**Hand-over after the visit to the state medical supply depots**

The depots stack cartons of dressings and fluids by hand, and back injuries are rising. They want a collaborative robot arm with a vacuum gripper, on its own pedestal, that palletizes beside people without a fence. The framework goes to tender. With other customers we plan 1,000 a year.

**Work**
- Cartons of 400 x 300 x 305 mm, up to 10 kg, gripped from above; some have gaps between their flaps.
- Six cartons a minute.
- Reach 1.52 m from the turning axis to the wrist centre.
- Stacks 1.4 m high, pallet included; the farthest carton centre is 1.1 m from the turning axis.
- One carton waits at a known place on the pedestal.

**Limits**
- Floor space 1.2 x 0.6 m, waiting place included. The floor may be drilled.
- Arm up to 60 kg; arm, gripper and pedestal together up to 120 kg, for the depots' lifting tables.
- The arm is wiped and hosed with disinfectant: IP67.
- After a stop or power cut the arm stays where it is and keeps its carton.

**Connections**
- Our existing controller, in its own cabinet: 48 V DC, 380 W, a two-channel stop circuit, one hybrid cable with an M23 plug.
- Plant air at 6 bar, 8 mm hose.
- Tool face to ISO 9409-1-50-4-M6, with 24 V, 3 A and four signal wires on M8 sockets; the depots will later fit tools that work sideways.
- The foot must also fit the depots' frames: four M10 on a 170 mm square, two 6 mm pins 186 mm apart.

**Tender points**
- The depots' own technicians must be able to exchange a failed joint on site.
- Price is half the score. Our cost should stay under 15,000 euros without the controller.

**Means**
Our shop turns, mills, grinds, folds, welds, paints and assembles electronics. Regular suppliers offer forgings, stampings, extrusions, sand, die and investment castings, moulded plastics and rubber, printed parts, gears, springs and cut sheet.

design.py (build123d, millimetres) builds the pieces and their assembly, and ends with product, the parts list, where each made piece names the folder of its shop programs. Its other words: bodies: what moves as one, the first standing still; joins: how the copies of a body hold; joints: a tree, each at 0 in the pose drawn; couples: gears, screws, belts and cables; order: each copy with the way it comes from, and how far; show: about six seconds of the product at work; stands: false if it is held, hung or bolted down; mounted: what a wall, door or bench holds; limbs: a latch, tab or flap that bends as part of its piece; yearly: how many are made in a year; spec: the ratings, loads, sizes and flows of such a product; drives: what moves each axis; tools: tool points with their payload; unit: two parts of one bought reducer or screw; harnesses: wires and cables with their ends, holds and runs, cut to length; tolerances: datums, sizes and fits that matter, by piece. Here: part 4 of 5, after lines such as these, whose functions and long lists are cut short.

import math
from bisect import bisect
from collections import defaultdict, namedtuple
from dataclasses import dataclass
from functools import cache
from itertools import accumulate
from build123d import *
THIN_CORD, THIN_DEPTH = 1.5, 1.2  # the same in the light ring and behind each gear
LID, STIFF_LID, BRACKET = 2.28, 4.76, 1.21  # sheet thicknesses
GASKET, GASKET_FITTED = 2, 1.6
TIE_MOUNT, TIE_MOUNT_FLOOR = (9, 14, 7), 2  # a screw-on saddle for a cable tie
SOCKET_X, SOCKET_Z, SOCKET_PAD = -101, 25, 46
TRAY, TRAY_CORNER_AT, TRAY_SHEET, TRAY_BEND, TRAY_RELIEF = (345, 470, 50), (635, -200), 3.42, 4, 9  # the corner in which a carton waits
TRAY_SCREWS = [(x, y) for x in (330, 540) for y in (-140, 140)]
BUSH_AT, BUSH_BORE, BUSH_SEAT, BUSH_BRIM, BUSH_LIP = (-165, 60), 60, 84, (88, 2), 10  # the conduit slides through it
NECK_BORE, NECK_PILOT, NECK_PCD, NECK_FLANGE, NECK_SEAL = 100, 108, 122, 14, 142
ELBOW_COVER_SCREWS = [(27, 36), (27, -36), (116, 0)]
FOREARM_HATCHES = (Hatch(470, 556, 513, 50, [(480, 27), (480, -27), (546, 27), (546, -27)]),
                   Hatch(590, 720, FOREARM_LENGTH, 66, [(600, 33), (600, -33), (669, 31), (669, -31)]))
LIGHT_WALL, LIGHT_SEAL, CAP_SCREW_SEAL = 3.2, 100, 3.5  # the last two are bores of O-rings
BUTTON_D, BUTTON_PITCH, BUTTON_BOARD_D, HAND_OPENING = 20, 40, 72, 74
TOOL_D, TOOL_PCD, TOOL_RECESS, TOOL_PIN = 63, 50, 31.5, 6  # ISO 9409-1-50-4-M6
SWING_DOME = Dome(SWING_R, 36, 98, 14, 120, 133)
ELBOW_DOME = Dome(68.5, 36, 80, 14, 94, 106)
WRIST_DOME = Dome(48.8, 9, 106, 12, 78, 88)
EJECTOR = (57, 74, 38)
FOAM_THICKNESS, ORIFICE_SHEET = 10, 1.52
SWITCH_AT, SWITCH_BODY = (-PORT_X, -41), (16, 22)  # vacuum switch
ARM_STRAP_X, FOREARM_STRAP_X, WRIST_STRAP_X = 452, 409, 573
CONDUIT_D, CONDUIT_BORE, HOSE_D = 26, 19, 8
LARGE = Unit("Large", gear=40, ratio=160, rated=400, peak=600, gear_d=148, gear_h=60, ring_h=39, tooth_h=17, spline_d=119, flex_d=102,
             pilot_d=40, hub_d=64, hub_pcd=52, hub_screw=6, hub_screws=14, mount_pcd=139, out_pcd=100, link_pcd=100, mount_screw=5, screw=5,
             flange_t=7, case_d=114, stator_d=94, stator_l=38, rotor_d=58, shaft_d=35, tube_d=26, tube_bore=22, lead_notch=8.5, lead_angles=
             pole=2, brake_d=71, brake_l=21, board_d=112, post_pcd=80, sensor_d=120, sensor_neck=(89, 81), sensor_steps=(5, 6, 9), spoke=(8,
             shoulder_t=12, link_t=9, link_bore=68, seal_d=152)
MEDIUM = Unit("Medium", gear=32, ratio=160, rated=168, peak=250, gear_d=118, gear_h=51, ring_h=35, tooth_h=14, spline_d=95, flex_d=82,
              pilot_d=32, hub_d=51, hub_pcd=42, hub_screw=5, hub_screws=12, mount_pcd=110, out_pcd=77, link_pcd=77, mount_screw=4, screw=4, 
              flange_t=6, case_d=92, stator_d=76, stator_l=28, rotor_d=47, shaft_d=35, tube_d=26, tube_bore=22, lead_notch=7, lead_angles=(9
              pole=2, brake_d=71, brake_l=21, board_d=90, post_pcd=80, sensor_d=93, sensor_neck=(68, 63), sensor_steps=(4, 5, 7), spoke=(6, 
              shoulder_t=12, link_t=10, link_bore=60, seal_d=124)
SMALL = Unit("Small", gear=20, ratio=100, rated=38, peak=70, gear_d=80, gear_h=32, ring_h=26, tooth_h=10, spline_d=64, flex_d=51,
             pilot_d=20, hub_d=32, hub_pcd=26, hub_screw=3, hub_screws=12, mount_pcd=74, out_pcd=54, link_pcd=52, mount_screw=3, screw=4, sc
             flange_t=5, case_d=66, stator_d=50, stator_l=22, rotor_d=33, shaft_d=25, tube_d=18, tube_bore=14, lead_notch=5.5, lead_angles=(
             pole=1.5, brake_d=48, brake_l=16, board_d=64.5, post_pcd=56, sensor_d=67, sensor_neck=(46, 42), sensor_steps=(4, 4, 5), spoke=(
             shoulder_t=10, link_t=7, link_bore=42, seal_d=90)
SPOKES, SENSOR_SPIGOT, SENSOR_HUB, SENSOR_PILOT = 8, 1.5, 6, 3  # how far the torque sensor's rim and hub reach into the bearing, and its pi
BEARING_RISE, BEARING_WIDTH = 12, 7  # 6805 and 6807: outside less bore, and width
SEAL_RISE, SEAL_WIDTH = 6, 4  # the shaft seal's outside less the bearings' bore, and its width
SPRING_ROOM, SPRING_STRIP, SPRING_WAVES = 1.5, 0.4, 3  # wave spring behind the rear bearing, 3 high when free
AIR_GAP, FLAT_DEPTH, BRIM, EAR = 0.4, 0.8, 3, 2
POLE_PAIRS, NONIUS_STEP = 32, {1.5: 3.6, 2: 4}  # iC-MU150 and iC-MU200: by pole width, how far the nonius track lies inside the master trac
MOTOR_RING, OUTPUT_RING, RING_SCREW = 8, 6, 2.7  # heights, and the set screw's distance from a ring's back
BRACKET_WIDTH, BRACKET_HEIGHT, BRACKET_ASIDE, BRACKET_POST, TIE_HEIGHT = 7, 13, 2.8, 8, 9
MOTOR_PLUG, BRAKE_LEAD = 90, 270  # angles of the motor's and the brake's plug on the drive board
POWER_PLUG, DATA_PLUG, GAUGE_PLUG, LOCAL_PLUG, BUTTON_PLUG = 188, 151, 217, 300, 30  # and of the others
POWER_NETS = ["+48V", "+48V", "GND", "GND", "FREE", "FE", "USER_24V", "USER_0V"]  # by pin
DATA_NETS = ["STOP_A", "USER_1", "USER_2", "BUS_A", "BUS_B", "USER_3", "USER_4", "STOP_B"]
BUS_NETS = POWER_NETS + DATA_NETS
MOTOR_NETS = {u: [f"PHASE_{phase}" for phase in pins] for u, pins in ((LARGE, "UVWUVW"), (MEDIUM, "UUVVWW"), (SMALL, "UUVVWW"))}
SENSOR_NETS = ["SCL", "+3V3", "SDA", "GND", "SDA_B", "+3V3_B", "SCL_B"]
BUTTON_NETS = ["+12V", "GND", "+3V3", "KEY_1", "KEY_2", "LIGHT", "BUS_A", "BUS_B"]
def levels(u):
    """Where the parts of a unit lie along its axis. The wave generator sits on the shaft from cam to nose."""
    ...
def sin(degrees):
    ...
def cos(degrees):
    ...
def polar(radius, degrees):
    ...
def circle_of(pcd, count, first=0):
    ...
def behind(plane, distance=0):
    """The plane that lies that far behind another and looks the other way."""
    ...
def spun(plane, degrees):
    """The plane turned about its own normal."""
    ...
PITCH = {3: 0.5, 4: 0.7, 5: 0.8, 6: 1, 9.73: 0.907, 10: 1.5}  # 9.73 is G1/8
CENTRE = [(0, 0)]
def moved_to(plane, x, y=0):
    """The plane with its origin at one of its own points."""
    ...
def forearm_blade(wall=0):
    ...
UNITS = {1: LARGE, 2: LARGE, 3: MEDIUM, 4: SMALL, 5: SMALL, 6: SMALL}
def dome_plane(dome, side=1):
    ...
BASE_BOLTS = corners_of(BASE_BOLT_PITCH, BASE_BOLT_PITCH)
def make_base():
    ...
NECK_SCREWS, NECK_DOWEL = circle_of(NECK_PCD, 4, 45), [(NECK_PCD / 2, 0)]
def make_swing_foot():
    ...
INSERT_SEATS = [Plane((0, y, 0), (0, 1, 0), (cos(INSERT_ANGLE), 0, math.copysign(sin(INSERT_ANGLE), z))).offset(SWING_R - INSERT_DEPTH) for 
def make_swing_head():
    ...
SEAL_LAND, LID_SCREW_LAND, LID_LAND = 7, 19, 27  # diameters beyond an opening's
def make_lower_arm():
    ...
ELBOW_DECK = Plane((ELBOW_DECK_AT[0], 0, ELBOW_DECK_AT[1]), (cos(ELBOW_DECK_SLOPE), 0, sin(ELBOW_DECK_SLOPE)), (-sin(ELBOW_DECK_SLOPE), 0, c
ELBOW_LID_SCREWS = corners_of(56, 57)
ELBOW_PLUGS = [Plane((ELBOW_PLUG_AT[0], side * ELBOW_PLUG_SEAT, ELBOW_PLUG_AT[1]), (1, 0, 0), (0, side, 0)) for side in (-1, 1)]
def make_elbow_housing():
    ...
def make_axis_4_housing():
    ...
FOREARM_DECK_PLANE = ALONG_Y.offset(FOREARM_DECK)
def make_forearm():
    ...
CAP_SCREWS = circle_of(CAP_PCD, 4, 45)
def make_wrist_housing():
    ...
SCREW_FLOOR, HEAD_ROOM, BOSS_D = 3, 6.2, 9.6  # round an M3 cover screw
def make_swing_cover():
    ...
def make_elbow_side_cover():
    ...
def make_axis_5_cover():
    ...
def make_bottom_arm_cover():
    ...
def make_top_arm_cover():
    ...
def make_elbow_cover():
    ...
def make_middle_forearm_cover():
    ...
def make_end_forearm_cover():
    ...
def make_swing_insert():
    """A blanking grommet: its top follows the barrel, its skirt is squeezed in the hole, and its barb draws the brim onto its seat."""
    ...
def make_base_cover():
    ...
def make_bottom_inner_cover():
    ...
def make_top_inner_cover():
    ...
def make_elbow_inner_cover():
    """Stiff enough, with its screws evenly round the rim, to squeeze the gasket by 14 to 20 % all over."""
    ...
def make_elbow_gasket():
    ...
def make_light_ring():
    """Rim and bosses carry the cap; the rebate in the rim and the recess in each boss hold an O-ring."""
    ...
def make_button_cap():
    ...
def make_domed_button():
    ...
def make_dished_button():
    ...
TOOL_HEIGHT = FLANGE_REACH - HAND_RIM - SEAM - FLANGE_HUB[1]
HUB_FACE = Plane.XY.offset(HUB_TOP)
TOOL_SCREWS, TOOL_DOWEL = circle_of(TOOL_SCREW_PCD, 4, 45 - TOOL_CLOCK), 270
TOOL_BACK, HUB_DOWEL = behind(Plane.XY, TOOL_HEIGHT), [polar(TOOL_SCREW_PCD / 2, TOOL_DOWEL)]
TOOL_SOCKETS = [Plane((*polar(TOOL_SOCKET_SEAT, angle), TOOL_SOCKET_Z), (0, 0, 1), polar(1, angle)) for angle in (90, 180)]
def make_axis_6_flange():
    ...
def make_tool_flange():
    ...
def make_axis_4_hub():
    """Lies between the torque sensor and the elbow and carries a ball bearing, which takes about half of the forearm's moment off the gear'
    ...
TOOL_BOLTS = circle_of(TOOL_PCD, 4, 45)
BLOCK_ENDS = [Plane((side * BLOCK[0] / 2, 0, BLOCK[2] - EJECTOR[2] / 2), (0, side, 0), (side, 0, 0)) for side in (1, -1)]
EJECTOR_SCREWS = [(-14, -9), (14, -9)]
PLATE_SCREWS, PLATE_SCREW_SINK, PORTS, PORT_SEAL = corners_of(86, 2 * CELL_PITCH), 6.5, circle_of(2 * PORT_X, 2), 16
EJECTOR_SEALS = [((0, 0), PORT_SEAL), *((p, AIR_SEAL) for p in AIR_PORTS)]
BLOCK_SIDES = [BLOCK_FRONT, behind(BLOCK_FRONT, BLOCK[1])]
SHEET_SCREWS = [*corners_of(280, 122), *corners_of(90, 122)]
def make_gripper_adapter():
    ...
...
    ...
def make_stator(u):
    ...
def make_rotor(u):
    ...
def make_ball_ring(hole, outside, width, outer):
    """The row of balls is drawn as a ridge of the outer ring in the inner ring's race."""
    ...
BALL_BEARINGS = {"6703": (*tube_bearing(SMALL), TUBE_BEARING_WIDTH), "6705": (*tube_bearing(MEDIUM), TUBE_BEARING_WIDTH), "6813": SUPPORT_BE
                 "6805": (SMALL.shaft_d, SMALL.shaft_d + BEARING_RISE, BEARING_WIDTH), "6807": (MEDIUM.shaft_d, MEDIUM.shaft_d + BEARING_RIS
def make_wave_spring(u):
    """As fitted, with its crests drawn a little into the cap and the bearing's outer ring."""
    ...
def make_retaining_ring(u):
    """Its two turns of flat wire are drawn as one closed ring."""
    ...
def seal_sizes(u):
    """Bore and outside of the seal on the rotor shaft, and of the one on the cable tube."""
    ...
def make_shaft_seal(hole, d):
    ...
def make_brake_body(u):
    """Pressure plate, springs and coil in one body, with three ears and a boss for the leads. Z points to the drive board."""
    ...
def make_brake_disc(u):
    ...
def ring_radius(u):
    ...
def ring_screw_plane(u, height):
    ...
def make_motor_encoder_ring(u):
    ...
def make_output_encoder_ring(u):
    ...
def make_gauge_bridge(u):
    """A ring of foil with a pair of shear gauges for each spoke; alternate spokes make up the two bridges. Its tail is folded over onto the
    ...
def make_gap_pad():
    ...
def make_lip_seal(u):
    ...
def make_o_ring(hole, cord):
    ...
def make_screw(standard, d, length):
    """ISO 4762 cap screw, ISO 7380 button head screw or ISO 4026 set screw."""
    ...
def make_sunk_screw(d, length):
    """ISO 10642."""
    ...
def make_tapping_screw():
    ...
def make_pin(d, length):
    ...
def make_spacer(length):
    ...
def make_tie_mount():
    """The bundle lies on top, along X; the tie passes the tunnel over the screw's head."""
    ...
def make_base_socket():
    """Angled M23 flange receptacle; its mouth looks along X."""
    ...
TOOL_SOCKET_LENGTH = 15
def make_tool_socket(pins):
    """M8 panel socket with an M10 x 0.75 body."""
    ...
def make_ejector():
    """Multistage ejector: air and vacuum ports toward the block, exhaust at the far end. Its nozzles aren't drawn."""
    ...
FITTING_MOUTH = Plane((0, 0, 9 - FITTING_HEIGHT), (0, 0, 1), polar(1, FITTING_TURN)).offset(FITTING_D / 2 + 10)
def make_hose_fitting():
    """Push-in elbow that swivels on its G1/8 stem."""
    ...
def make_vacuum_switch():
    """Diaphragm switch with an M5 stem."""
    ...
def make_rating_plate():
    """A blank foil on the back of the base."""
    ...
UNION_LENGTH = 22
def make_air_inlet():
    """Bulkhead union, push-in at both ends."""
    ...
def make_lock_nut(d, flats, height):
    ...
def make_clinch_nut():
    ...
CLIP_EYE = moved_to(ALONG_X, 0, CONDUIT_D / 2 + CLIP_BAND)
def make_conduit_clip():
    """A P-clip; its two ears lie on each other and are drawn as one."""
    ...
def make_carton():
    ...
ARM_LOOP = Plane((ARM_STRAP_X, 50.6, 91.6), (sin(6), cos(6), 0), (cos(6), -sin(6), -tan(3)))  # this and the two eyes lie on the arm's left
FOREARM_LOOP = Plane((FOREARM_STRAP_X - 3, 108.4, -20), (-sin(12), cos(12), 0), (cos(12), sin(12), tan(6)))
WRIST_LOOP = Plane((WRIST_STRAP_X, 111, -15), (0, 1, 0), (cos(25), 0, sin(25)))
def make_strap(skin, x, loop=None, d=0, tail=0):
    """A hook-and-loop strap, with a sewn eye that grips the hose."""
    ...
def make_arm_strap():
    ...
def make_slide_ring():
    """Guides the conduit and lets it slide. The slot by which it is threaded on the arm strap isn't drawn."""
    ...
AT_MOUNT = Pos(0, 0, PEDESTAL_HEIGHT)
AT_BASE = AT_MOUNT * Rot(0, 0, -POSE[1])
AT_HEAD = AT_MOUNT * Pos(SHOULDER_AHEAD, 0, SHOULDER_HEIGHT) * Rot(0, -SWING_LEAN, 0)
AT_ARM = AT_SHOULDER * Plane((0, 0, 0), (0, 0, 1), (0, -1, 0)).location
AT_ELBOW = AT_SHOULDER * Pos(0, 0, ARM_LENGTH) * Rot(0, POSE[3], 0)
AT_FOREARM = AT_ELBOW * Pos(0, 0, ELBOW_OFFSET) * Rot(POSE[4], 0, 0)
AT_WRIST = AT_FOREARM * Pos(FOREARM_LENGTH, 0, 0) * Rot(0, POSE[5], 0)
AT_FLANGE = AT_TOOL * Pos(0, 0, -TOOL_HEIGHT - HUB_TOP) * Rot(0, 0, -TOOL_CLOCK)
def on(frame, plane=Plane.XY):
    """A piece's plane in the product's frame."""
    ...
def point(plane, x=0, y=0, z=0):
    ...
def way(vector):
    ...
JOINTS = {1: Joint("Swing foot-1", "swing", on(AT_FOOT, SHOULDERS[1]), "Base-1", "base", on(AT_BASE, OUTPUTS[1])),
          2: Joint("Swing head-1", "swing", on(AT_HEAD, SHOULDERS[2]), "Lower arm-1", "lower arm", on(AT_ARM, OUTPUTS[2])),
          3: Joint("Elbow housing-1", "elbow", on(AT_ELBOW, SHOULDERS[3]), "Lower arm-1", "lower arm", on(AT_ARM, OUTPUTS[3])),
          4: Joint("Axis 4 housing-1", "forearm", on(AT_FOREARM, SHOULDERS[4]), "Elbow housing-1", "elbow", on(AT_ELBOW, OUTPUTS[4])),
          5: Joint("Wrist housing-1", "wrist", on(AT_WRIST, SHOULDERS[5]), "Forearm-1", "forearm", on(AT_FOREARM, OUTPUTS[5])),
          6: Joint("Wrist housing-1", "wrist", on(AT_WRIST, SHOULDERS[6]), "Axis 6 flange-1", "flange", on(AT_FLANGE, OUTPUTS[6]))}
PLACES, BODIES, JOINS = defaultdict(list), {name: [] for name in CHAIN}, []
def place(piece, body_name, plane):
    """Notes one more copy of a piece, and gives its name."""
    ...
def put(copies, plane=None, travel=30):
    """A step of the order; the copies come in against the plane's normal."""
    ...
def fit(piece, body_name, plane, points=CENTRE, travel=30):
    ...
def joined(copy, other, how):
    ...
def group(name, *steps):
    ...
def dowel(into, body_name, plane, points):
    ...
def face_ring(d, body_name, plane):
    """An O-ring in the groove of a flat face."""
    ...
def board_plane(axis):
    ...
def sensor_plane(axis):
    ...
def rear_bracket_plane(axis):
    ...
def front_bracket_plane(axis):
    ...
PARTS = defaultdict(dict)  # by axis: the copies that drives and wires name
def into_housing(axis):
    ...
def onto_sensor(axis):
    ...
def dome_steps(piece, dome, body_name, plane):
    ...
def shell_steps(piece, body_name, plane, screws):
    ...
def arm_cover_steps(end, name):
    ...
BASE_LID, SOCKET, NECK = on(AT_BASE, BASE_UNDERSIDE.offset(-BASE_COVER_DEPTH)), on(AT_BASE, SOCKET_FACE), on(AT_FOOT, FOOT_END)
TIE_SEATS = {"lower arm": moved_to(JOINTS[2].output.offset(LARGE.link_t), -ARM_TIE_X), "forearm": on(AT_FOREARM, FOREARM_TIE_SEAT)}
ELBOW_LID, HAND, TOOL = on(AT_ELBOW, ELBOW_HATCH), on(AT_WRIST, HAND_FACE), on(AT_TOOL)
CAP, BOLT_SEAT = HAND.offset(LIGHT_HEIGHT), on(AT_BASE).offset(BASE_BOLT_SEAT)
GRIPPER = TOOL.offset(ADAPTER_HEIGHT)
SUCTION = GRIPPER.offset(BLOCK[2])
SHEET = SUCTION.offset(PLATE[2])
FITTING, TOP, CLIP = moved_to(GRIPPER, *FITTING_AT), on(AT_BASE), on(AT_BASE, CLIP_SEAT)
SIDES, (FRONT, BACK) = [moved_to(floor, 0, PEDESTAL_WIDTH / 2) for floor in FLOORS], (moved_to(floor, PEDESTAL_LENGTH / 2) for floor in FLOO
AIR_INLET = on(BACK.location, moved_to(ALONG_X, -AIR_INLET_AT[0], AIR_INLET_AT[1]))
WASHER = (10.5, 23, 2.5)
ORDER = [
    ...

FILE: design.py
    *(fit("Button screw M6x16", "base", on(side.location, SIDE_FACE), SIDE_TOP_SCREWS) for side in SIDES),
    fit("Carton tray", "base", TOP), fit("Sunk screw M4x12", "base", TOP.offset(TRAY_SHEET), TRAY_SCREWS),
    put("@base", BOLT_SEAT), fit("Base washer", "base", BOLT_SEAT, BASE_BOLTS, 220), fit("Base bolt", "base", BOLT_SEAT.offset(WASHER[2]), BASE_BOLTS, 250),
    face_ring(NECK_SEAL, "swing", NECK), dowel("Swing foot-1", "swing", NECK, NECK_DOWEL), put(place("Swing head", "swing", on(AT_HEAD)), NECK),
    fit("Screw M10x30", "swing", NECK.offset(NECK_FLANGE), NECK_SCREWS, 240), *into_housing(2),
    *(put(joined(place("Swing insert", "swing", on(AT_HEAD, plane)), "Swing head-1", "snap"), on(AT_HEAD, plane)) for plane in INSERT_SEATS),

    # arm
    put("@lower arm", JOINTS[2].output), *onto_sensor(2),
    put("@elbow", behind(JOINTS[3].output)), *onto_sensor(3),
    put("@forearm", behind(JOINTS[4].output)), *onto_sensor(4),
    put("@wrist", behind(JOINTS[5].output)), *onto_sensor(5),
    put("@flange", TOOL), *onto_sensor(6), dowel("Axis 6 flange-1", "flange", on(AT_FLANGE, HUB_FACE), HUB_DOWEL),
    fit("Tool flange", "flange", TOOL), fit("Screw M4x16", "flange", TOOL.offset(8 - TOOL_HEIGHT), TOOL_SCREWS),  # on a film of flange sealant that isn't drawn

    # seals and covers
    *dome_steps("Swing cover", SWING_DOME, "swing", on(AT_HEAD, dome_plane(SWING_DOME))),
    *arm_cover_steps(0, "Bottom"), *arm_cover_steps(1, "Top"),
    *dome_steps("Elbow side cover", ELBOW_DOME, "elbow", on(AT_ELBOW, dome_plane(ELBOW_DOME))),
    fit("Elbow gasket", "elbow", ELBOW_LID), fit("Elbow inner cover", "elbow", ELBOW_LID.offset(GASKET_FITTED)),
    fit("Button screw M3x12", "elbow", ELBOW_LID.offset(GASKET_FITTED + STIFF_LID), ELBOW_LID_SCREWS),
    *shell_steps("Elbow cover", "elbow", on(AT_ELBOW, ELBOW_DECK), ELBOW_COVER_SCREWS),
    *(fit("Plug screw M4x5", "elbow", on(AT_ELBOW, plane)) for plane in ELBOW_PLUGS),
    *(step for piece, h in zip(("Middle forearm cover", "End forearm cover"), FOREARM_HATCHES)
      for step in (face_ring(h.opening + SEAL_LAND, "forearm", on(AT_FOREARM, moved_to(FOREARM_DECK_PLANE, h.centre))), *shell_steps(piece, "forearm", on(AT_FOREARM, FOREARM_DECK_PLANE), h.screws))),
    *dome_steps("Axis 5 cover", WRIST_DOME, "wrist", on(AT_WRIST, dome_plane(WRIST_DOME, -1))),
    face_ring(HAND_OPENING + SEAL_LAND, "wrist", HAND), fit("Light ring", "wrist", HAND),
    *(fit(f"O-ring {d}x{THIN_CORD}", "wrist", CAP.offset(-THIN_DEPTH / 2), points) for d, points in ((LIGHT_SEAL, CENTRE), (CAP_SCREW_SEAL, CAP_SCREWS))),
    put("@buttons", HAND), fit("Screw M3x25", "wrist", CAP.offset(SCREW_FLOOR), CAP_SCREWS, 40),

    # gripper and straps
    group("adapter", put(place("Gripper adapter", "flange", TOOL)), put(joined(place("Dowel 6x24", "flange", moved_to(TOOL.offset(-5), TOOL_PCD / 2)), "Gripper adapter-1", "press"), TOOL)),
    group("block", put(place("Gripper block", "flange", GRIPPER)), put(place("Hose fitting", "flange", FITTING), behind(TOOL)),
          put(place("Vacuum switch", "flange", moved_to(GRIPPER, *SWITCH_AT)), behind(TOOL)), *(fit("Plug screw M6x6", "flange", on(GRIPPER.location, side)) for side in BLOCK_SIDES),
          *(step for end in BLOCK_ENDS for step in (*(face_ring(d, "flange", moved_to(on(GRIPPER.location, end), *p)) for p, d in EJECTOR_SEALS),
                                                    fit("Ejector", "flange", on(GRIPPER.location, end)),
                                                    fit("Screw M4x50", "flange", on(GRIPPER.location, end).offset(EJECTOR[0] - 15), EJECTOR_SCREWS, 70)))),
    put("@adapter", TOOL), put("@block", TOOL), fit("Screw M6x50", "flange", SUCTION.offset(-13), TOOL_BOLTS, 70),
    *(face_ring(PORT_SEAL, "flange", moved_to(SUCTION, *p)) for p in PORTS), fit("Suction plate", "flange", SUCTION), fit("Screw M5x12", "flange", SHEET.offset(-PLATE_SCREW_SINK), PLATE_SCREWS),
    fit("Orifice sheet", "flange", SHEET), fit("Button screw M3x8", "flange", SHEET.offset(ORIFICE_SHEET), SHEET_SCREWS),
    put(joined(place("Suction foam", "flange", SHEET.offset(ORIFICE_SHEET)), "Orifice sheet-1", "glue"), TOOL),
    # The straps are wrapped round and close by hook and loop
    {"put": [joined(place("Arm strap", "lower arm", on(AT_ARM)), "Lower arm-1", "tie")], "in_place": "wound"},
    put(joined(place("Slide ring", "lower arm", on(AT_ARM, ARM_LOOP)), "Arm strap-1", "tie"), behind(on(AT_ARM))),
    {"put": [joined(place(piece, "forearm", on(AT_FOREARM)), "Forearm-1", "tie") for piece in ("Forearm strap", "Wrist strap")], "in_place": "wound"},
    fit("Carton", "flange", SHEET.offset(ORIFICE_SHEET + FOAM_THICKNESS)),  # only the vacuum holds it: 0.3 bar on the 36 cells gives 410 N
]


# ================================================================ wiring inside the arm
# The controller stands in its own cabinet, fuses each supply, takes up braking energy, and reaches the base socket by one hybrid cable.
# From there a chain of harnesses runs from drive board to drive board, through the hollow shaft of every joint:
#   +48V, GND           48 V, 8 A (20 A for a second) from the controller, on two pins each: power stages and brakes. Each board makes its own 12 V, 5 V and 3.3 V.
#   STOP_A, STOP_B      the two channels of the stop circuit, 24 V with test pulses. Either one alone cuts the gate drivers and drops the brakes,
#                       and both processors of each board read both switches back, so a short in a wire or a transistor shows at the next pulse.
#   FREE                48 V, 0.5 A while the pendant's release key is held: it feeds the boards and lets one chosen brake lift, with the bus and the gate drivers dead
#   BUS_A, BUS_B        set points, angles and torques on a twisted pair of 120 ohms, terminated in the controller and at its far end, on the button board
#   USER_24V, USER_0V   24 V, 3 A from the controller, and USER_1 to USER_4: passed through to the two tool sockets
#   FE                  earth: one spacer of each drive board takes it to the motor case and the link
# On each drive board: J1 takes the chain from one side. From the other it comes through the cable tube, on three plugs that pass it one by one:
# J2 power, J6 data and J7 the torque sensor (for each channel 3.3 V, 4 mA and I2C). J3 is the motor, on two pins a phase: rated and peak torque take
# 22 and 33 A rms on axes 1 and 2 (Mega-Fit, 20 A a pin), 10 and 15 A on axis 3 (Micro-Fit), 3.8 and 7 A on the others (JST PH).
# J8 is its thermistor, and J4 the brake (48 V, 0.17 or 0.1 A, behind a 1 A fuse).
# Both encoder heads sit on the board itself. J5 of axis 6 feeds the keys and the light ring (12 V, 30 mA), and takes the bus on to its terminator.
# Each joint is watched by two channels. A is the drive's controller, with the motor's encoder and one gauge bridge; B is a second processor, with the output's
# encoder and the other bridge. Each has its own regulator, converter, bus transceiver and stop switch; they compare their values, and either one stops the joint.
# The controller opens STOP_A and STOP_B if the two reports of a joint differ, or if one is missing.
# A brake lifts only while its board is counting, so the turn that axes 1 and 6 are on is never lost; board and controller each keep a copy.
COLOURS = ["red", "red", "black", "black", "white-red", "green-yellow", "brown", "violet", "orange", "grey", "pink", "white", "blue", "yellow", "green", "white-orange"]
SENSOR_COLOURS, BUTTON_COLOURS = ["green", "red", "yellow", "black", "grey", "orange", "violet"], ["red", "black", "orange", "yellow", "grey", "green", "white", "blue"]
MOTOR_COLOURS = {"PHASE_U": "brown", "PHASE_V": "black", "PHASE_W": "grey"}
RAIL_AMPS = {1: 4, 2: 3.5, 3: 2.5, 4: 1.5, 5: 1, 6: 0.5}  # on each supply pin, on the way to an axis
BUS_CABLE = {"kind": "2x0.08 twisted pair, PTFE robot cable, 120 ohms", "d": 1.8}
HARNESSES = []


def harness(name, after, ends, runs, wires=(), **more):
    """The two wires of the bus become the cores of one twisted pair."""
    wires = list(wires)
    if pair := [wire for wire in wires if wire[0].startswith("BUS_")]:
        start, end = (pin.split(".")[0] for pin in pair[0][1:3])
        more["cables"] = [{**BUS_CABLE, "from": start, "to": end, "cores": [[net, a.split(".")[1], b.split(".")[1], size.split()[-1], amps] for net, a, b, size, amps in pair]}]
    HARNESSES.append({"name": name, "after": after, "ends": ends, "runs": runs, "wires": [wire for wire in wires if wire not in pair], **more})


def plug(axis, ref, **more):
    return {"board": PARTS[axis]["board"], "ref": ref, **more}


def wire_end(copy, by, plane, **more):
    return {"on": copy, "by": by, "at": point(plane), "out": way(plane.z_dir), "row": way(plane.x_dir), **more}


def led(frame, *points):
    return [point(on(frame), *p) for p in points]


def mount_tie(body_name, **more):
    plane = TIE_SEATS[body_name]
    return {"tie": f"Tie mount-{list(TIE_SEATS).index(body_name) + 1}", "at": point(plane, z=TIE_MOUNT[2] + 3), "along": way(plane.x_dir), **more}


def sleeved(*via):
    return {"via": list(via), "cover": "braid"}


def bus_wires(start, end, to_axis):
    """The sixteen wires of the chain, pin to pin; without a start, from the two plugs that pass a cable tube."""
    rail = "AWG20" if to_axis <= 3 else "AWG22", RAIL_AMPS[to_axis]
    sizes = {"+48V": rail, "GND": rail, "FREE": ("AWG26", 0.5), "FE": ("AWG22", 0), "USER_24V": ("AWG22", 3), "USER_0V": ("AWG22", 3)}
    pins = [f"{name}.{k + 1}" for name, nets in ([(start, BUS_NETS)] if start else [("drive", POWER_NETS), ("data", DATA_NETS)]) for k in range(len(nets))]
    return [[net, pins[k], f"{end}.{k + 1}", f"{size} PTFE {COLOURS[k]}", amps] for k, net in enumerate(BUS_NETS) for size, amps in [sizes.get(net, ("AWG26", 0.2))]]


def through_joint(axis, after, lengths, ends, runs, wires, tied=None, holds=()):
    """A harness that starts on a drive board, is tied at both ends of the hollow shaft and twists between them, and branches to the torque sensor."""
    u, parts, rear, front, sensor = UNITS[axis], PARTS[axis], rear_bracket_plane(axis), front_bracket_plane(axis), sensor_plane(axis)
    ties = {side: {"tie": parts[f"{side}_bracket"], "at": point(plane, z=TIE_HEIGHT), "along": way(plane.z_dir), **more} for side, plane, more in (("rear", rear, {}), ("front", front, {"after": tied} if tied else {}))}
    bow, aside = plug_radii(u)[0] / 2, sum(sensor_board_shape(SMALL if axis > 3 else MEDIUM)[:2]) / 8
    over = max(sensor.to_local_coords(front.offset(TIE_HEIGHT).origin).Z, 0) + aside + 2
    tails = zip(("drive", "data", "gauges"), (POWER_PLUG, DATA_PLUG, GAUGE_PLUG), (58, 60, 61) if u is SMALL else (56, 66, 67))
    harness(f"Axis {axis} harness", after, {"drive": plug(axis, "J2"), "data": plug(axis, "J6"), "gauges": plug(axis, "J7"), "sensor": {"board": parts["sensor_board"], "ref": "J1"}, **ends},
            [*([name, length, point(rear, *polar(bow, angle), TIE_HEIGHT + 15), "rear"] for name, angle, length in tails),
             ["rear", lengths[0], "front"], ["front", lengths[1], point(sensor, 0, -aside, over), "sensor"], *runs],
            [*wires, *([net, f"gauges.{k + 1}", f"sensor.{k + 1}", f"AWG28 PTFE {SENSOR_COLOURS[k]}", 0.01] for k, net in enumerate(SENSOR_NETS))], holds={**ties, **dict(holds)})


MOTOR_WIRES = {LARGE: ("AWG16", 11, 2.1), MEDIUM: ("AWG18", 5, 1.8), SMALL: ("AWG24", 1.9, 1.1)}  # size, amps in each, diameter
LEAD_LENGTHS = {LARGE: (113, 48, 22), MEDIUM: (32, 52, 22), SMALL: (36, 46, 17)}  # motor, thermistor, brake
for number, unit in UNITS.items():
    z, (gauge, amps, across), cut_to, lead_at = levels(unit), MOTOR_WIRES[unit], LEAD_LENGTHS[unit], polar(lead_radius(unit), unit.lead_angles[0])
    winding = moved_to(behind(JOINTS[number].shoulder, unit.stator_l - z.stator), *lead_at)
    coil = moved_to(behind(JOINTS[number].shoulder, EAR + 1 - z.cap_end), *polar(unit.post_pcd / 2, BRAKE_LEAD))
    over = led(board_plane(number).location, (*lead_at, 0), (*lead_at, 24), (16, 36, 36)) if unit is LARGE else []  # through the board's notch to the plug on top
    leads = {str(k + 1): point(winding, *p) for k, p in enumerate(circle_of(2 * across, 6) + circle_of(0.7, 2))}
    harness(f"Motor {number} lead", PARTS[number]["stator"], {"motor": wire_end(PARTS[number]["stator"], "lead", winding, pins=leads),
                                                         "drive": plug(number, "J3", after=PARTS[number]["board"]), "heat": plug(number, "J8", after=PARTS[number]["board"])},
            [["motor", cut_to[0], *over, "drive"], ["motor", cut_to[1], point(winding, 0, 3, 18), "heat"]],
            [*([net, f"motor.{k + 1}", f"drive.{k + 1}", f"{gauge} PTFE {MOTOR_COLOURS[net]}", amps] for k, net in enumerate(MOTOR_NETS[unit])),
             ["WINDING", "motor.7", "heat.1", "AWG28 PTFE white", 0.01], ["GND", "motor.8", "heat.2", "AWG28 PTFE white", 0.01]])
    harness(f"Brake {number} lead", PARTS[number]["board"], {"brake": wire_end(PARTS[number]["brake"], "lead", coil, pitch=2), "drive": plug(number, "J4")},
            [["brake", cut_to[2], "drive"]], [["AUX_48V", "brake.1", "drive.1", "AWG26 PTFE red", 0.2], ["BRAKE", "brake.2", "drive.2", "AWG26 PTFE blue", 0.2]])

SOCKET_PINS = {str(k + 1): point(SOCKET, *p, -4) for k, p in enumerate(circle_of(5, 4) + circle_of(12, 12))}
through_joint(1, "Base socket-1", (231, 65), {"next": wire_end("Base socket-1", "lead", behind(SOCKET, 4), pins=SOCKET_PINS)},
              [sleeved("front", 155, *led(AT_BASE, (-5, 0, 75), (-30, 0, 38), (-65, 0, SOCKET_Z)), "next")], bus_wires(None, "next", 1))
SWING_ARM = spun(rear_bracket_plane(2), 240)  # of the bearing carrier, just inside the swing's cover
SWING_TIE = {"tie": PARTS[2]["carrier"], "at": point(SWING_ARM, 29, 0, 4), "along": way(SWING_ARM.y_dir * sin(30) - SWING_ARM.x_dir * cos(30)), "after": "@unit 2"}
harness("Swing link", "Base socket-1", {"from": plug(1, "J1"), "to": plug(2, "J1", after="@unit 2")},
        [sleeved("from", 272, *led(AT_HEAD, (-140, 0, 38), (-85, 20, -8), (-55, 28, -28)), *led(SWING_ARM.location, (61, -10, -24), (57, -13, -6), (45, -9, 3)), "carrier"),
         sleeved("carrier", 56, *led(SWING_ARM.location, (19, 7, 11), (15, 17, 25)), "to")],
        bus_wires("from", "to", 2), holds={"carrier": SWING_TIE})
ARM_PAIR = on(AT_ARM, Plane((0, -29, 126.5), (0, 1, 0), (1, 0, 0)))  # the plug pair under the bottom inner cover
through_joint(2, PARTS[2]["last_screw"], (231, 65), {"next": wire_end("Lower arm-1", "Micro-Fit 2x8", behind(ARM_PAIR), mates="Axis 3 harness.next")},
              [["front", 100, *led(AT_ARM, (-16, -4, 150), (-36, -22, 138)), "next"]], bus_wires(None, "next", 3))
through_joint(3, "@elbow", (209, 65), {"next": wire_end("Lower arm-1", "Micro-Fit 2x8", ARM_PAIR, mates="Axis 2 harness.next")},
              [sleeved("front", 680, *led(AT_ARM, (690, 0, 149), (600, 0, 147), (100, 0, 137)), "mount"), ["mount", 80, *led(AT_ARM, (22, -8, 140), (34, -22, 139)), "next"]], bus_wires(None, "next", 3),
              holds={"mount": mount_tie("lower arm")})
through_joint(4, PARTS[4]["rear_bracket"], (188, 68), {"next": plug(3, "J1", after=PARTS[4]["last_screw"])},
              [sleeved("front", 170, *led(AT_ELBOW, (56, 3, 104), (44, 16, 78), (36, 44, 50), (24, 75, 34)), "next")], bus_wires(None, "next", 4), tied=PARTS[4]["last_screw"])
FOREARM_PAIR = on(AT_FOREARM, Plane((FOREARM_HATCHES[0].centre + 20, 75, 0), (0, 0, 1), (1, 0, 0)))  # the plug pair under the middle forearm cover
CARRIER_ARM = spun(rear_bracket_plane(4), 240)
harness("Forearm link", PARTS[4]["rear_bracket"],
        {"from": plug(4, "J1"), "to": wire_end("Forearm-1", "Micro-Fit 2x8", behind(FOREARM_PAIR), mates="Axis 5 harness.next", after=PARTS[5]["last_screw"])},
        [["from", 38, point(CARRIER_ARM, 8, 12, 8), "carrier"], sleeved("carrier", 280, *led(AT_FOREARM, (290, 18, -10), (340, 30, -5), (400, 52, -3), (460, 76, 0)), "mount"), ["mount", 29, "to"]],
        bus_wires("from", "to", 5), holds={"carrier": {"tie": PARTS[4]["carrier"], "at": point(CARRIER_ARM, 19, 0, 4), "along": way(CARRIER_ARM.x_dir * cos(15) + CARRIER_ARM.z_dir * sin(15))},
                                           "mount": mount_tie("forearm", after=PARTS[5]["last_screw"])})
through_joint(5, PARTS[5]["last_screw"], (170, 50), {"next": wire_end("Forearm-1", "Micro-Fit 2x8", FOREARM_PAIR, mates="Forearm link.to")},
              [sleeved("front", 110, *led(AT_FOREARM, (624, 91, 0), (595, 75, 0)), "next")], bus_wires(None, "next", 5))
harness("Wrist link", "@unit 6", {"from": plug(5, "J1"), "to": plug(6, "J1")},
        [["from", 160, *led(AT_WRIST, (-15, -79, 27), (-18, -62, 34), (-18, -35, 34), (-22, -18, 41), (-40, -15, 44), (-60, -15, 44), (-73, -13, 52)), "to"]], bus_wires("from", "to", 6))
TOOL_OUTLETS = [on(AT_FLANGE, plane) for plane in TOOL_SOCKETS]
TOOL_PINS = {"USER_24V": "power.1", "USER_0V": "power.3", "FE": "power.4", "USER_1": "signal.1", "USER_2": "signal.2", "USER_3": "signal.3", "USER_4": "signal.4"}
through_joint(6, "@flange", (158, 31),
              {name: wire_end(f"{name.title()} socket-1", "solder", behind(plane, TOOL_SOCKET_LENGTH), pitch=1.6) for name, plane in zip(("power", "signal"), TOOL_OUTLETS)},
              [["front", 29, point(plane, 0, 0, -27), name] for name, plane in zip(("power", "signal"), TOOL_OUTLETS)],
              [[net, start, TOOL_PINS[net], *rest] for net, start, _, *rest in bus_wires(None, "", 6) if net in TOOL_PINS],
              tied="Signal socket-1")  # tied to the flange on the bench, and threaded through as the flange goes on
harness("Button lead", "Light ring-1", {"drive": plug(6, "J5"), "keys": {"board": "Button board-1", "ref": "J1"}}, [["drive", 85, "keys"]],
        ([net, f"drive.{k + 1}", f"keys.{k + 1}", f"AWG28 PTFE {BUTTON_COLOURS[k]}", 0.05] for k, net in enumerate(BUTTON_NETS)))

# ================================================================ the gripper's air
# Plant air, 6 bar, passes a valve on the controller's cabinet and enters at the pedestal's back. The valve is delivered loose and isn't drawn:
# in-line solenoid valve 3/2, normally open, push-in 8, 8 bar, 400 l/min, 24 V 5.6 W, with lead.
# It is open without current, so a stop or a power cut leaves the suction on while the plant air lasts.
# The controller lets go with an output of 24 V, 0.25 A: the valve shuts the air off and empties the hose, the ejectors stop,
# and the room's air flows back through their exhausts into the 0.21 l of the vacuum side.
# The vacuum switch closes at 0.25 bar under the room's air, and the arm lifts only then.
SWITCH = moved_to(GRIPPER, *SWITCH_AT)
harness("Switch cable", "@block", {"plug": wire_end("Signal socket-1", "M8 4", TOOL_OUTLETS[1].offset(2.5), exit=way(TOOL_OUTLETS[1].y_dir)),
                                   "switch": wire_end("Vacuum switch-1", "lead", behind(SWITCH, SWITCH_BODY[1]))},
        [["plug", 60, "switch"]], cables=[{"kind": "2x0.14 PUR cable", "d": 2.6, "from": "plug", "to": "switch", "cores": [["USER_1", "1", "1", "brown", 0.01], ["USER_4", "4", "2", "black", 0.01]]}])
# The conduit is held at its two ends only, and slides in the bush and in the ring on the arm strap. Its slack hangs as a loop inside the pedestal:
# the arm draws what it needs, and the loop takes it back
# From the wrist strap the bare hose passes close behind the wrist to the gripper
# Pedestal and gripper stand in the way of the arm's last degrees. The controller's soft limits for this cell leave axes 1, 4 and 6 whole,
# and keep axis 2 from -60 to 95, axis 3 from -180 to 80 and axis 5 from -105 to 125, so that the gripper reaches down to the carton on the tray.
# Within them, its model of the cell keeps gripper and carton off the arm and the pedestal.
EYES = {"clip": ("Conduit clip-1", on(CLIP.location, CLIP_EYE)), "forearm": ("Forearm strap-1", on(AT_FOREARM, FOREARM_LOOP)), "wrist": ("Wrist strap-1", on(AT_FOREARM, WRIST_LOOP))}
STORE_WAY = led(AT_BASE, (40, -85, -60), (170, -90, -170), (170, -85, -340), (30, -60, -425), (-120, -25, -350), (-175, 15, -190), (-172, 48, -60), (*BUSH_AT, -10))
ARM_WAY = [*led(AT_MOUNT, (-138, -108, 60), (-128, -98, 160), (-92, -95, 290), (-40, -95, 440), (20, -95, 610), (70, -93, 757)),
           *(point(on(AT_ARM, ARM_LOOP), z=z) for z in (-30, 0, 30)), *led(AT_MOUNT, (165, -80, 955), (285, -20, 1025), (430, 55, 1045), (515, 92, 1038))]
WRIST_WAY = led(AT_MOUNT, (800, 118, 975), (870, 125, 975), (920, 125, 935), (915, 110, 880), (865, 75, 852))
CONDUIT_LENGTH, WRIST_HOSE_LENGTH = 2850, 470
harness("Air hose", "Wrist strap-1", {"inlet": wire_end("Air inlet-1", "fitting", behind(AIR_INLET, UNION_LENGTH)), "gripper": wire_end("Hose fitting-1", "fitting", on(FITTING.location, FITTING_MOUTH))},
        [["inlet", 236, *led(AT_BASE, (-236, -86, -42)), "clip"], {"via": ["clip", CONDUIT_LENGTH, *STORE_WAY, *ARM_WAY, "forearm"], "cover": f"conduit {CONDUIT_BORE}"},
         ["forearm", 175, "wrist", WRIST_HOSE_LENGTH, *WRIST_WAY, "gripper"]],
        holds={name: {"by": copy, "at": point(eye), "along": way(eye.z_dir)} for name, (copy, eye) in EYES.items()},
        cables=[{"kind": "clear PU hose 8x5", "d": HOSE_D, "from": "inlet", "to": "gripper"}])


def copies(piece, shape):
    return [location * shape for location in PLACES[piece]]


if __name__ == "__main__":
    assembly = Compound(children=[
        *copies("Swing foot", make_swing_foot()),  # Swing foot
        *copies("Lower arm", make_lower_arm()),  # Lower arm
        *copies("Elbow housing", make_elbow_housing()),  # Elbow housing
        *copies("Axis 4 housing", make_axis_4_housing()),  # Axis 4 housing
        *copies("Forearm", make_forearm()),  # Forearm
        *copies("Wrist housing", make_wrist_housing()),  # Wrist housing
        *copies("Axis 6 flange", make_axis_6_flange()),  # Axis 6 flange
        *copies("Power socket", make_tool_socket(3)),  # Power socket
        *copies("Signal socket", make_tool_socket(4)),  # Signal socket
        *copies("Button cap", make_button_cap()),  # Button cap
        *copies("Domed button", make_domed_button()),  # Domed button
        *copies("Dished button", make_dished_button()),  # Dished button
        *copies("Button board", make_button_board()),  # Button board
        *copies("Base", make_base()),  # Base
        *copies("Base socket", make_base_socket()),  # Base socket
        *copies("Base cover", make_base_cover()),  # Base cover
        *copies("Pedestal top", make_pedestal_top()),  # Pedestal top
        *copies("Pedestal side", make_pedestal_side()),  # Pedestal side
        *copies("Pedestal front", make_pedestal_front()),  # Pedestal front
        *copies("Pedestal back", make_pedestal_back()),  # Pedestal back
        *copies("Carton tray", make_carton_tray()),  # Carton tray
        *copies("Conduit bush", make_conduit_bush()),  # Conduit bush
        *copies("Conduit clip", make_conduit_clip()),  # Conduit clip
        *copies("Clinch nut", make_clinch_nut()),  # Clinch nut
        *copies("Air inlet", make_air_inlet()),  # Air inlet
        *copies("Inlet nut", make_lock_nut(UNION_THREAD, 19, 4)),  # Inlet nut
        *copies("Hose fitting", make_hose_fitting()),  # Hose fitting
        *copies("Base washer", plain_ring(WASHER[0], WASHER[1], 0, WASHER[2])),  # Base washer
        *copies("Base bolt", make_screw("ISO4762", 10, 35)),  # Base bolt
        *copies("Swing head", make_swing_head()),  # Swing head
        *copies("Sunk screw M4x12", make_sunk_screw(4, 12)),  # Sunk screw M4x12
        *copies("Tool flange", make_tool_flange()),  # Tool flange
        *copies("Axis 4 hub", make_axis_4_hub()),  # Axis 4 hub

        *copies("Swing insert", make_swing_insert()),  # Swing insert
        *copies("Rating plate", make_rating_plate()),  # Rating plate
        *copies("Tie mount", make_tie_mount()),  # Tie mount
        *copies("Vacuum switch", make_vacuum_switch()),  # Vacuum switch
        *copies("Swing cover", make_swing_cover()),  # Swing cover
        *copies("Bottom inner cover", make_bottom_inner_cover()),  # Bottom inner cover
        *copies("Bottom arm cover", make_bottom_arm_cover()),  # Bottom arm cover
        *copies("Top inner cover", make_top_inner_cover()),  # Top inner cover
        *copies("Top arm cover", make_top_arm_cover()),  # Top arm cover
        *copies("Elbow side cover", make_elbow_side_cover()),  # Elbow side cover
        *copies("Elbow gasket", make_elbow_gasket()),  # Elbow gasket
        *copies("Elbow inner cover", make_elbow_inner_cover()),  # Elbow inner cover
        *copies("Elbow cover", make_elbow_cover()),  # Elbow cover
        *copies("Middle forearm cover", make_middle_forearm_cover()),  # Middle forearm cover
        *copies("End forearm cover", make_end_forearm_cover()),  # End forearm cover
        *copies("Axis 5 cover", make_axis_5_cover()),  # Axis 5 cover
        *copies("Light ring", make_light_ring()),  # Light ring
        *copies("Gripper adapter", make_gripper_adapter()),  # Gripper adapter
        *copies("Gripper block", make_gripper_block()),  # Gripper block
        *copies("Ejector", make_ejector()),  # Ejector
        *copies("Suction plate", make_suction_plate()),  # Suction plate
        *copies("Orifice sheet", make_orifice_sheet()),  # Orifice sheet
        *copies("Suction foam", make_suction_foam()),  # Suction foam
        *copies("Arm strap", make_arm_strap()),  # Arm strap
        *copies("Slide ring", make_slide_ring()),  # Slide ring
        *copies("Forearm strap", make_strap(forearm_blade(), FOREARM_STRAP_X, FOREARM_LOOP, CONDUIT_D)),  # Forearm strap
        *copies("Wrist strap", make_strap(forearm_blade(), WRIST_STRAP_X, WRIST_LOOP, HOSE_D, tail=14)),  # Wrist strap
        *copies("Carton", make_carton()),  # Carton
        *copies("Arm brake body", make_brake_body(LARGE)),  # Arm brake body
        *copies("Arm drive board", make_arm_drive_board()),  # Arm drive board
        *copies("Elbow drive board", make_elbow_drive_board()),  # Elbow drive board
        *copies("Heat sink", make_heat_sink()),  # Heat sink
        *copies("Gap pad", make_gap_pad()),  # Gap pad
        *copies("Arm sensor board", make_arm_sensor_board()),  # Arm sensor board
        *copies("Arm retaining ring", make_retaining_ring(MEDIUM)),  # Arm retaining ring
        *copies("Arm shaft seal", make_shaft_seal(*seal_sizes(MEDIUM)[0])),  # Arm shaft seal
        *copies("Arm wave spring", make_wave_spring(MEDIUM)),  # Arm wave spring
        *copies("Arm bearing carrier", make_arm_bearing_carrier()),  # Arm bearing carrier
        *copies("Elbow brake body", make_brake_body(MEDIUM)),  # Elbow brake body
        *copies("Elbow brake disc", make_brake_disc(MEDIUM)),  # Elbow brake disc
        *copies("Arm brake disc", make_brake_disc(LARGE)),  # Arm brake disc
        *copies("Arm motor encoder ring", make_motor_encoder_ring(MEDIUM)),  # Arm motor encoder ring
        *copies("Arm output encoder ring", make_output_encoder_ring(MEDIUM)),  # Arm output encoder ring
        *copies("Large motor case", make_large_motor_case()),  # Large motor case
        *copies("Large rotor shaft", make_large_rotor_shaft()),  # Large rotor shaft
        *copies("Large bearing cap", make_large_bearing_cap()),  # Large bearing cap
        *copies("Large torque sensor", make_large_torque_sensor()),  # Large torque sensor
        *copies("Large cable tube", make_large_cable_tube()),  # Large cable tube
        *copies("Large stator", make_stator(LARGE)),  # Large stator
        *copies("Large rotor", make_rotor(LARGE)),  # Large rotor
        *copies("Large flexspline", make_flexspline(LARGE)),  # Large flexspline
        *copies("Large wave generator", make_wave_generator(LARGE)),  # Large wave generator
        *copies("Large circular spline", make_circular_spline(LARGE)),  # Large circular spline
        *copies("Large roller outer ring", make_roller_outer_ring(LARGE)),  # Large roller outer ring
        *copies("Large roller inner ring", make_roller_inner_ring(LARGE)),  # Large roller inner ring
        *copies("Large gauge bridge", make_gauge_bridge(LARGE)),  # Large gauge bridge
        *copies("Large lip seal", make_lip_seal(LARGE)),  # Large lip seal
        *copies("Large tube seal", make_shaft_seal(*seal_sizes(LARGE)[1])),  # Large tube seal
        *copies("Long cable bracket", make_long_cable_bracket()),  # Long cable bracket
        *copies("Medium motor case", make_medium_motor_case()),  # Medium motor case
        *copies("Medium rotor shaft", make_medium_rotor_shaft()),  # Medium rotor shaft
        *copies("Medium bearing cap", make_medium_bearing_cap()),  # Medium bearing cap
        *copies("Medium torque sensor", make_medium_torque_sensor()),  # Medium torque sensor
        *copies("Medium cable tube", make_medium_cable_tube()),  # Medium cable tube
        *copies("Medium stator", make_stator(MEDIUM)),  # Medium stator
        *copies("Medium rotor", make_rotor(MEDIUM)),  # Medium rotor
        *copies("Medium flexspline", make_flexspline(MEDIUM)),  # Medium flexspline
        *copies("Medium wave generator", make_wave_generator(MEDIUM)),  # Medium wave generator
        *copies("Medium circular spline", make_circular_spline(MEDIUM)),  # Medium circular spline
        *copies("Medium roller outer ring", make_roller_outer_ring(MEDIUM)),  # Medium roller outer ring
        *copies("Medium roller inner ring", make_roller_inner_ring(MEDIUM)),  # Medium roller inner ring
        *copies("Medium gauge bridge", make_gauge_bridge(MEDIUM)),  # Medium gauge bridge
        *copies("Medium lip seal", make_lip_seal(MEDIUM)),  # Medium lip seal
        *copies("Medium tube seal", make_shaft_seal(*seal_sizes(MEDIUM)[1])),  # Medium tube seal
        *copies("Short cable bracket", make_short_cable_bracket()),  # Short cable bracket
        *copies("Small motor case", make_small_motor_case()),  # Small motor case
        *copies("Small rotor shaft", make_small_rotor_shaft()),  # Small rotor shaft
        *copies("Small bearing cap", make_small_bearing_cap()),  # Small bearing cap
        *copies("Small torque sensor", make_small_torque_sensor()),  # Small torque sensor
        *copies("Small cable tube", make_small_cable_tube()),  # Small cable tube
        *copies("Small stator", make_stator(SMALL)),  # Small stator
        *copies("Small rotor", make_rotor(SMALL)),  # Small rotor
        *copies("Small flexspline", make_flexspline(SMALL)),  # Small flexspline
        *copies("Small wave generator", make_wave_generator(SMALL)),  # Small wave generator
        *copies("Small circular spline", make_circular_spline(SMALL)),  # Small circular spline
        *copies("Small roller outer ring", make_roller_outer_ring(SMALL)),  # Small roller outer ring
        *copies("Small roller inner ring", make_roller_inner_ring(SMALL)),  # Small roller inner ring
        *copies("Small gauge bridge", make_gauge_bridge(SMALL)),  # Small gauge bridge
        *copies("Small lip seal", make_lip_seal(SMALL)),  # Small lip seal
        *copies("Small tube seal", make_shaft_seal(*seal_sizes(SMALL)[1])),  # Small tube seal
        *copies("Wrist brake body", make_brake_body(SMALL)),  # Wrist brake body
        *copies("Wrist drive board", make_wrist_drive_board()),  # Wrist drive board
        *copies("Wrist sensor board", make_wrist_sensor_board()),  # Wrist sensor board
        *copies("Wrist retaining ring", make_retaining_ring(SMALL)),  # Wrist retaining ring
        *copies("Wrist shaft seal", make_shaft_seal(*seal_sizes(SMALL)[0])),  # Wrist shaft seal
        *copies("Wrist wave spring", make_wave_spring(SMALL)),  # Wrist wave spring
        *copies("Wrist bearing carrier", make_wrist_bearing_carrier()),  # Wrist bearing carrier
        *copies("Wrist brake disc", make_brake_disc(SMALL)),  # Wrist brake disc
        *copies("Wrist motor encoder ring", make_motor_encoder_ring(SMALL)),  # Wrist motor encoder ring
        *copies("Wrist output encoder ring", make_output_encoder_ring(SMALL)),  # Wrist output encoder ring
        *copies("Bearing 6703 inner ring", make_ball_ring(*BALL_BEARINGS["6703"], outer=False)),  # Bearing 6703 inner ring
        *copies("Bearing 6703 outer ring", make_ball_ring(*BALL_BEARINGS["6703"], outer=True)),  # Bearing 6703 outer ring
        *copies("Bearing 6705 inner ring", make_ball_ring(*BALL_BEARINGS["6705"], outer=False)),  # Bearing 6705 inner ring
        *copies("Bearing 6705 outer ring", make_ball_ring(*BALL_BEARINGS["6705"], outer=True)),  # Bearing 6705 outer ring
        *copies("Bearing 6805 inner ring", make_ball_ring(*BALL_BEARINGS["6805"], outer=False)),  # Bearing 6805 inner ring
        *copies("Bearing 6805 outer ring", make_ball_ring(*BALL_BEARINGS["6805"], outer=True)),  # Bearing 6805 outer ring
        *copies("Bearing 6807 inner ring", make_ball_ring(*BALL_BEARINGS["6807"], outer=False)),  # Bearing 6807 inner ring
        *copies("Bearing 6807 outer ring", make_ball_ring(*BALL_BEARINGS["6807"], outer=True)),  # Bearing 6807 outer ring
        *copies("Bearing 6813 inner ring", make_ball_ring(*BALL_BEARINGS["6813"], outer=False)),  # Bearing 6813 inner ring
        *copies("Bearing 6813 outer ring", make_ball_ring(*BALL_BEARINGS["6813"], outer=True)),  # Bearing 6813 outer ring
        *copies("Button screw M3x8", make_screw("ISO7380", 3, 8)),  # Button screw M3x8
        *copies("Button screw M3x12", make_screw("ISO7380", 3, 12)),  # Button screw M3x12
        *copies("Button screw M4x8", make_screw("ISO7380", 4, 8)),  # Button screw M4x8
        *copies("Button screw M6x12", make_screw("ISO7380", 6, 12)),  # Button screw M6x12
        *copies("Button screw M6x16", make_screw("ISO7380", 6, 16)),  # Button screw M6x16
        *copies("Dowel 3x8", make_pin(3, 8)),  # Dowel 3x8
        *copies("Dowel 6x24", make_pin(6, 24)),  # Dowel 6x24
        *copies("O-ring 3.5x1.5", make_o_ring(3.5, 1.5)),  # O-ring 3.5x1.5
        *copies("O-ring 10x2", make_o_ring(10, 2)),  # O-ring 10x2
        *copies("O-ring 14x2", make_o_ring(14, 2)),  # O-ring 14x2
        *copies("O-ring 24x2", make_o_ring(24, 2)),  # O-ring 24x2
        *copies("O-ring 32x1.5", make_o_ring(32, 1.5)),  # O-ring 32x1.5
        *copies("O-ring 51x1.5", make_o_ring(51, 1.5)),  # O-ring 51x1.5
        *copies("O-ring 55x2", make_o_ring(55, 2)),  # O-ring 55x2
        *copies("O-ring 59x1.5", make_o_ring(59, 1.5)),  # O-ring 59x1.5
        *copies("O-ring 64x1.5", make_o_ring(64, 1.5)),  # O-ring 64x1.5
        *copies("O-ring 71x2", make_o_ring(71, 2)),  # O-ring 71x2
        *copies("O-ring 74x2", make_o_ring(74, 2)),  # O-ring 74x2
        *copies("O-ring 79x2", make_o_ring(79, 2)),  # O-ring 79x2
        *copies("O-ring 84x2", make_o_ring(84, 2)),  # O-ring 84x2
        *copies("O-ring 88x2", make_o_ring(88, 2)),  # O-ring 88x2
        *copies("O-ring 90x1.5", make_o_ring(90, 1.5)),  # O-ring 90x1.5
        *copies("O-ring 90x2", make_o_ring(90, 2)),  # O-ring 90x2
        *copies("O-ring 91x2", make_o_ring(91, 2)),  # O-ring 91x2
        *copies("O-ring 100x1.5", make_o_ring(100, 1.5)),  # O-ring 100x1.5
        *copies("O-ring 110x1.5", make_o_ring(110, 1.5)),  # O-ring 110x1.5
        *copies("O-ring 110x2", make_o_ring(110, 2)),  # O-ring 110x2
        *copies("O-ring 115x2", make_o_ring(115, 2)),  # O-ring 115x2
        *copies("O-ring 116x2", make_o_ring(116, 2)),  # O-ring 116x2
        *copies("O-ring 140x2", make_o_ring(140, 2)),  # O-ring 140x2
        *copies("O-ring 146x2", make_o_ring(146, 2)),  # O-ring 146x2
        *copies("Plug screw M4x5", make_screw("ISO4026", 4, 5)),  # Plug screw M4x5
        *copies("Plug screw M6x6", make_screw("ISO4026", 6, 6)),  # Plug screw M6x6
        *copies("Set screw M3x5", make_screw("ISO4026", 3, 5)),  # Set screw M3x5
        *copies("Screw M3x6", make_screw("ISO4762", 3, 6)),  # Screw M3x6
        *copies("Screw M3x8", make_screw("ISO4762", 3, 8)),  # Screw M3x8
        *copies("Screw M3x10", make_screw("ISO4762", 3, 10)),  # Screw M3x10
        *copies("Screw M3x12", make_screw("ISO4762", 3, 12)),  # Screw M3x12
        *copies("Screw M3x25", make_screw("ISO4762", 3, 25)),  # Screw M3x25
        *copies("Screw M3x30", make_screw("ISO4762", 3, 30)),  # Screw M3x30
        *copies("Screw M3x40", make_screw("ISO4762", 3, 40)),  # Screw M3x40
        *copies("Screw M3x45", make_screw("ISO4762", 3, 45)),  # Screw M3x45
        *copies("Screw M4x10", make_screw("ISO4762", 4, 10)),  # Screw M4x10
        *copies("Screw M4x12", make_screw("ISO4762", 4, 12)),  # Screw M4x12
        *copies("Screw M4x16", make_screw("ISO4762", 4, 16)),  # Screw M4x16
        *copies("Screw M4x25", make_screw("ISO4762", 4, 25)),  # Screw M4x25
        *copies("Screw M4x30", make_screw("ISO4762", 4, 30)),  # Screw M4x30
        *copies("Screw M4x50", make_screw("ISO4762", 4, 50)),  # Screw M4x50
        *copies("Screw M5x10", make_screw("ISO4762", 5, 10)),  # Screw M5x10
        *copies("Screw M5x12", make_screw("ISO4762", 5, 12)),  # Screw M5x12
        *copies("Screw M5x16", make_screw("ISO4762", 5, 16)),  # Screw M5x16
        *copies("Screw M5x55", make_screw("ISO4762", 5, 55)),  # Screw M5x55
        *copies("Screw M6x12", make_screw("ISO4762", 6, 12)),  # Screw M6x12
        *copies("Screw M6x50", make_screw("ISO4762", 6, 50)),  # Screw M6x50
        *copies("Screw M10x30", make_screw("ISO4762", 10, 30)),  # Screw M10x30
        *copies("Spacer M3x8", make_spacer(8)),  # Spacer M3x8
        *copies("Spacer M3x25", make_spacer(25)),  # Spacer M3x25
        *copies("Spacer M3x30", make_spacer(30)),  # Spacer M3x30
        *copies("Tapping screw", make_tapping_screw()),  # Tapping screw
    ])

# ================================================================ the product
GREY, WHITE = "#8e9194", "#efece8"
CAST, BAR, SHEET_ALLOY, STEEL = "aluminium A356", "aluminium 6061-T6", "aluminium 5052-H32", "alloy steel 42CrMo4"
PIECES = {}


def made(material, finish, *names):
    PIECES.update({name: {"folder": name.lower().replace(" ", "_"), "material": material, "finish": finish} for name in names})


def bought(name, title, finish=None, material=None, grams=None, **more):
    given = {"finish": finish, "material": material, "grams": grams}
    PIECES[name] = {"bought": title, **{key: value for key, value in given.items() if value}, **more}


def thread(male, d, start, end, at=(0, 0), pitch=None):
    return {"male": male, "d": d, "pitch": pitch or PITCH[d], "from": [*at, start], "to": [*at, end]}


# The castings are heat-treated to T6 before they are milled, and the steel bar comes quenched and tempered; neither is a step here
made(CAST, f"{GREY} paint", "Base", "Swing foot", "Swing head", "Lower arm", "Elbow housing")
made(CAST, f"{WHITE} paint", "Axis 4 housing", "Forearm", "Wrist housing")
made(BAR, f"{GREY} paint", "Swing cover", "Elbow side cover")
made(BAR, f"{WHITE} paint", "Axis 5 cover", "Pedestal top")
# The pedestal's sheets are too large for the tumbler: their cut edges are brushed before they are coated, which isn't a step here
made("mild steel S235", f"{WHITE} paint", "Pedestal side", "Pedestal front", "Pedestal back")
made(SHEET_ALLOY, f"{WHITE} paint", "Carton tray")
made("acetal (POM)", f"{WHITE} plastic", "Conduit bush")
made("PC-ABS", f"{GREY} plastic", "Bottom arm cover", "Top arm cover", "Elbow cover")
made("PC-ABS", f"{WHITE} plastic", "Middle forearm cover", "End forearm cover", "Button cap")
made("TPE", f"{GREY} plastic", "Swing insert")
made("PC", "#9ff5e0 plastic", "Light ring")
made("silicone", "light grey rubber", "Domed button", "Dished button")
made(SHEET_ALLOY, "aluminium", "Base cover", "Bottom inner cover", "Top inner cover", "Elbow inner cover", "Orifice sheet", "Arm bearing carrier", "Wrist bearing carrier")
made("rubber NBR", "black rubber", "Elbow gasket")
made("foam", "#d8d4d0 plastic", "Suction foam")
made(BAR, "aluminium", "Axis 4 hub", "Axis 6 flange", "Gripper adapter", "Gripper block", "Suction plate")
made("aluminium 6063-T6", "aluminium", "Heat sink")
made("stainless steel 303", "stainless steel", "Tool flange")
made("steel DC01", "zinc steel", "Long cable bracket", "Short cable bracket")
made("FR4", "green plastic", "Arm drive board", "Elbow drive board", "Wrist drive board", "Arm sensor board", "Wrist sensor board", "Button board")

# The reducers are catalogue gear sets with large-bore cups. To order, the circular spline comes on a crossed roller bearing; cup and wave generator come loose.
# Their teeth and their rollers aren't drawn
# Motors, brakes and encoder rings are types of the trade in sizes to order, not numbers of one catalogue
# Motor, and grams of stator, rotor, flexspline, wave generator, circular spline, outer and inner ring
CATALOGUE = {LARGE: ("94x26 48 V 3.4 Nm 22 A rms", 720, 260, 140, 690, 1330, 830, 1020),
             MEDIUM: ("76x18 48 V 1.4 Nm 10 A rms", 330, 100, 80, 330, 720, 490, 520),
             SMALL: ("50x14 48 V 0.54 Nm 4 A rms", 110, 30, 30, 85, 290, 175, 180)}
for unit, (motor, *grams) in CATALOGUE.items():
    size, reducer = unit.name, f"strain wave reducer CSG-{unit.gear}-{unit.ratio} with crossed roller bearing"
    made(BAR, "aluminium", f"{size} motor case", f"{size} bearing cap")
    made("stainless steel 304", "stainless steel", f"{size} cable tube")
    made(STEEL, "steel", f"{size} rotor shaft", f"{size} torque sensor")
    bought(f"{size} stator", f"frameless servo motor {motor}, with thermistor", "copper", "steel", grams[0])
    bought(f"{size} rotor", f"frameless servo motor {motor}, with thermistor", "blackened steel", "steel", grams[1])
    for part_name, weight in zip(("flexspline", "wave generator", "circular spline", "roller outer ring", "roller inner ring"), grams[2:]):
        bought(f"{size} {part_name}", reducer, "steel", "steel", weight)
    bought(f"{size} tube seal", reducer, "black rubber", "rubber NBR")
    PIECES[f"{size} roller inner ring"]["threads"] = [
        thread(False, unit.screw, levels(unit).gear, levels(unit).gear - output_thread(unit), p) for p in circle_of(unit.out_pcd, unit.screws)]
    bought(f"{size} gauge bridge", f"foil with two strain gauge bridges of 1 kOhm for {SPOKES} spokes on a {unit.hub_d} mm hub", "#c8862a plastic", "polyimide", 1, flexible=True)
    bought(f"{size} lip seal", f"axial lip seal NBR {unit.seal_d}", "black rubber", "rubber NBR")
for kind, unit, torque, grams in (("Arm", LARGE, 4.2, (390, 50)), ("Elbow", MEDIUM, 1.8, (370, 50)), ("Wrist", SMALL, 0.7, (110, 25))):
    brake = f"spring-applied hollow shaft brake {unit.brake_d}x{unit.brake_l} 48 V {torque} Nm"
    bought(f"{kind} brake body", brake, "blackened steel", "steel", grams[0])
    bought(f"{kind} brake disc", brake, "steel", "steel", grams[1])
for number, grams in (("6703", (3, 1)), ("6705", (5, 2)), ("6805", (14, 8)), ("6807", (19, 10)), ("6813", (85, 45))):
    for ring, weight in zip(("outer", "inner"), grams):
        bought(f"Bearing {number} {ring} ring", "BEARING 6805" if number == "6805" else f"ball bearing {number}-2Z " + "x".join(map(str, BALL_BEARINGS[number])), "steel", "steel", weight)
for kind, unit, grams in (("Arm", MEDIUM, (20, 19)), ("Wrist", SMALL, (13, 12))):
    for ring, hole, height, weight in zip(("motor", "output"), (hub_seat(unit), ring_bore(unit)), (MOTOR_RING, OUTPUT_RING), grams):
        mouth = ring_screw_plane(unit, height)
        bought(f"{kind} {ring} encoder ring", f"magnetic nonius encoder ring, {POLE_PAIRS} and {POLE_PAIRS - 1} pole pairs, poles {unit.pole} mm, on a hub of bore {hole}", "dark grey paint", "aluminium", weight,
               threads=[{"male": False, "d": 3, "pitch": PITCH[3], "from": point(mouth), "to": point(mouth, z=hole / 2 - ring_radius(unit))}])
    bought(f"{kind} retaining ring", f"spiral retaining ring for the DIN 471 groove of a {seal_track(unit)} mm shaft", "steel", "spring steel", flexible=True)
    bought(f"{kind} shaft seal", "rotary shaft seal NBR {}x{}x{}".format(*seal_sizes(unit)[0], SEAL_WIDTH), "black rubber", "rubber NBR")
    bought(f"{kind} wave spring", f"wave washer for a bearing of {unit.shaft_d + BEARING_RISE} mm, 3 high, 60 N at {SPRING_ROOM}", "steel", "spring steel", 1, flexible=True)
for piece in PLACES:
    kind, _, size = piece.rpartition(" ")
    if standard := {"Screw": "ISO4762", "Button screw": "ISO7380", "Sunk screw": "ISO10642", "Plug screw": "ISO4026", "Set screw": "ISO4026", "O-ring": "ORING", "Dowel": "ISO2338"}.get(kind):
        bought(piece, f"{standard} {size}", "blackened steel" if "crew" in kind else None)
PIECES[f"O-ring {LIGHT_SEAL}x{THIN_CORD}"]["finish"] = "white rubber"
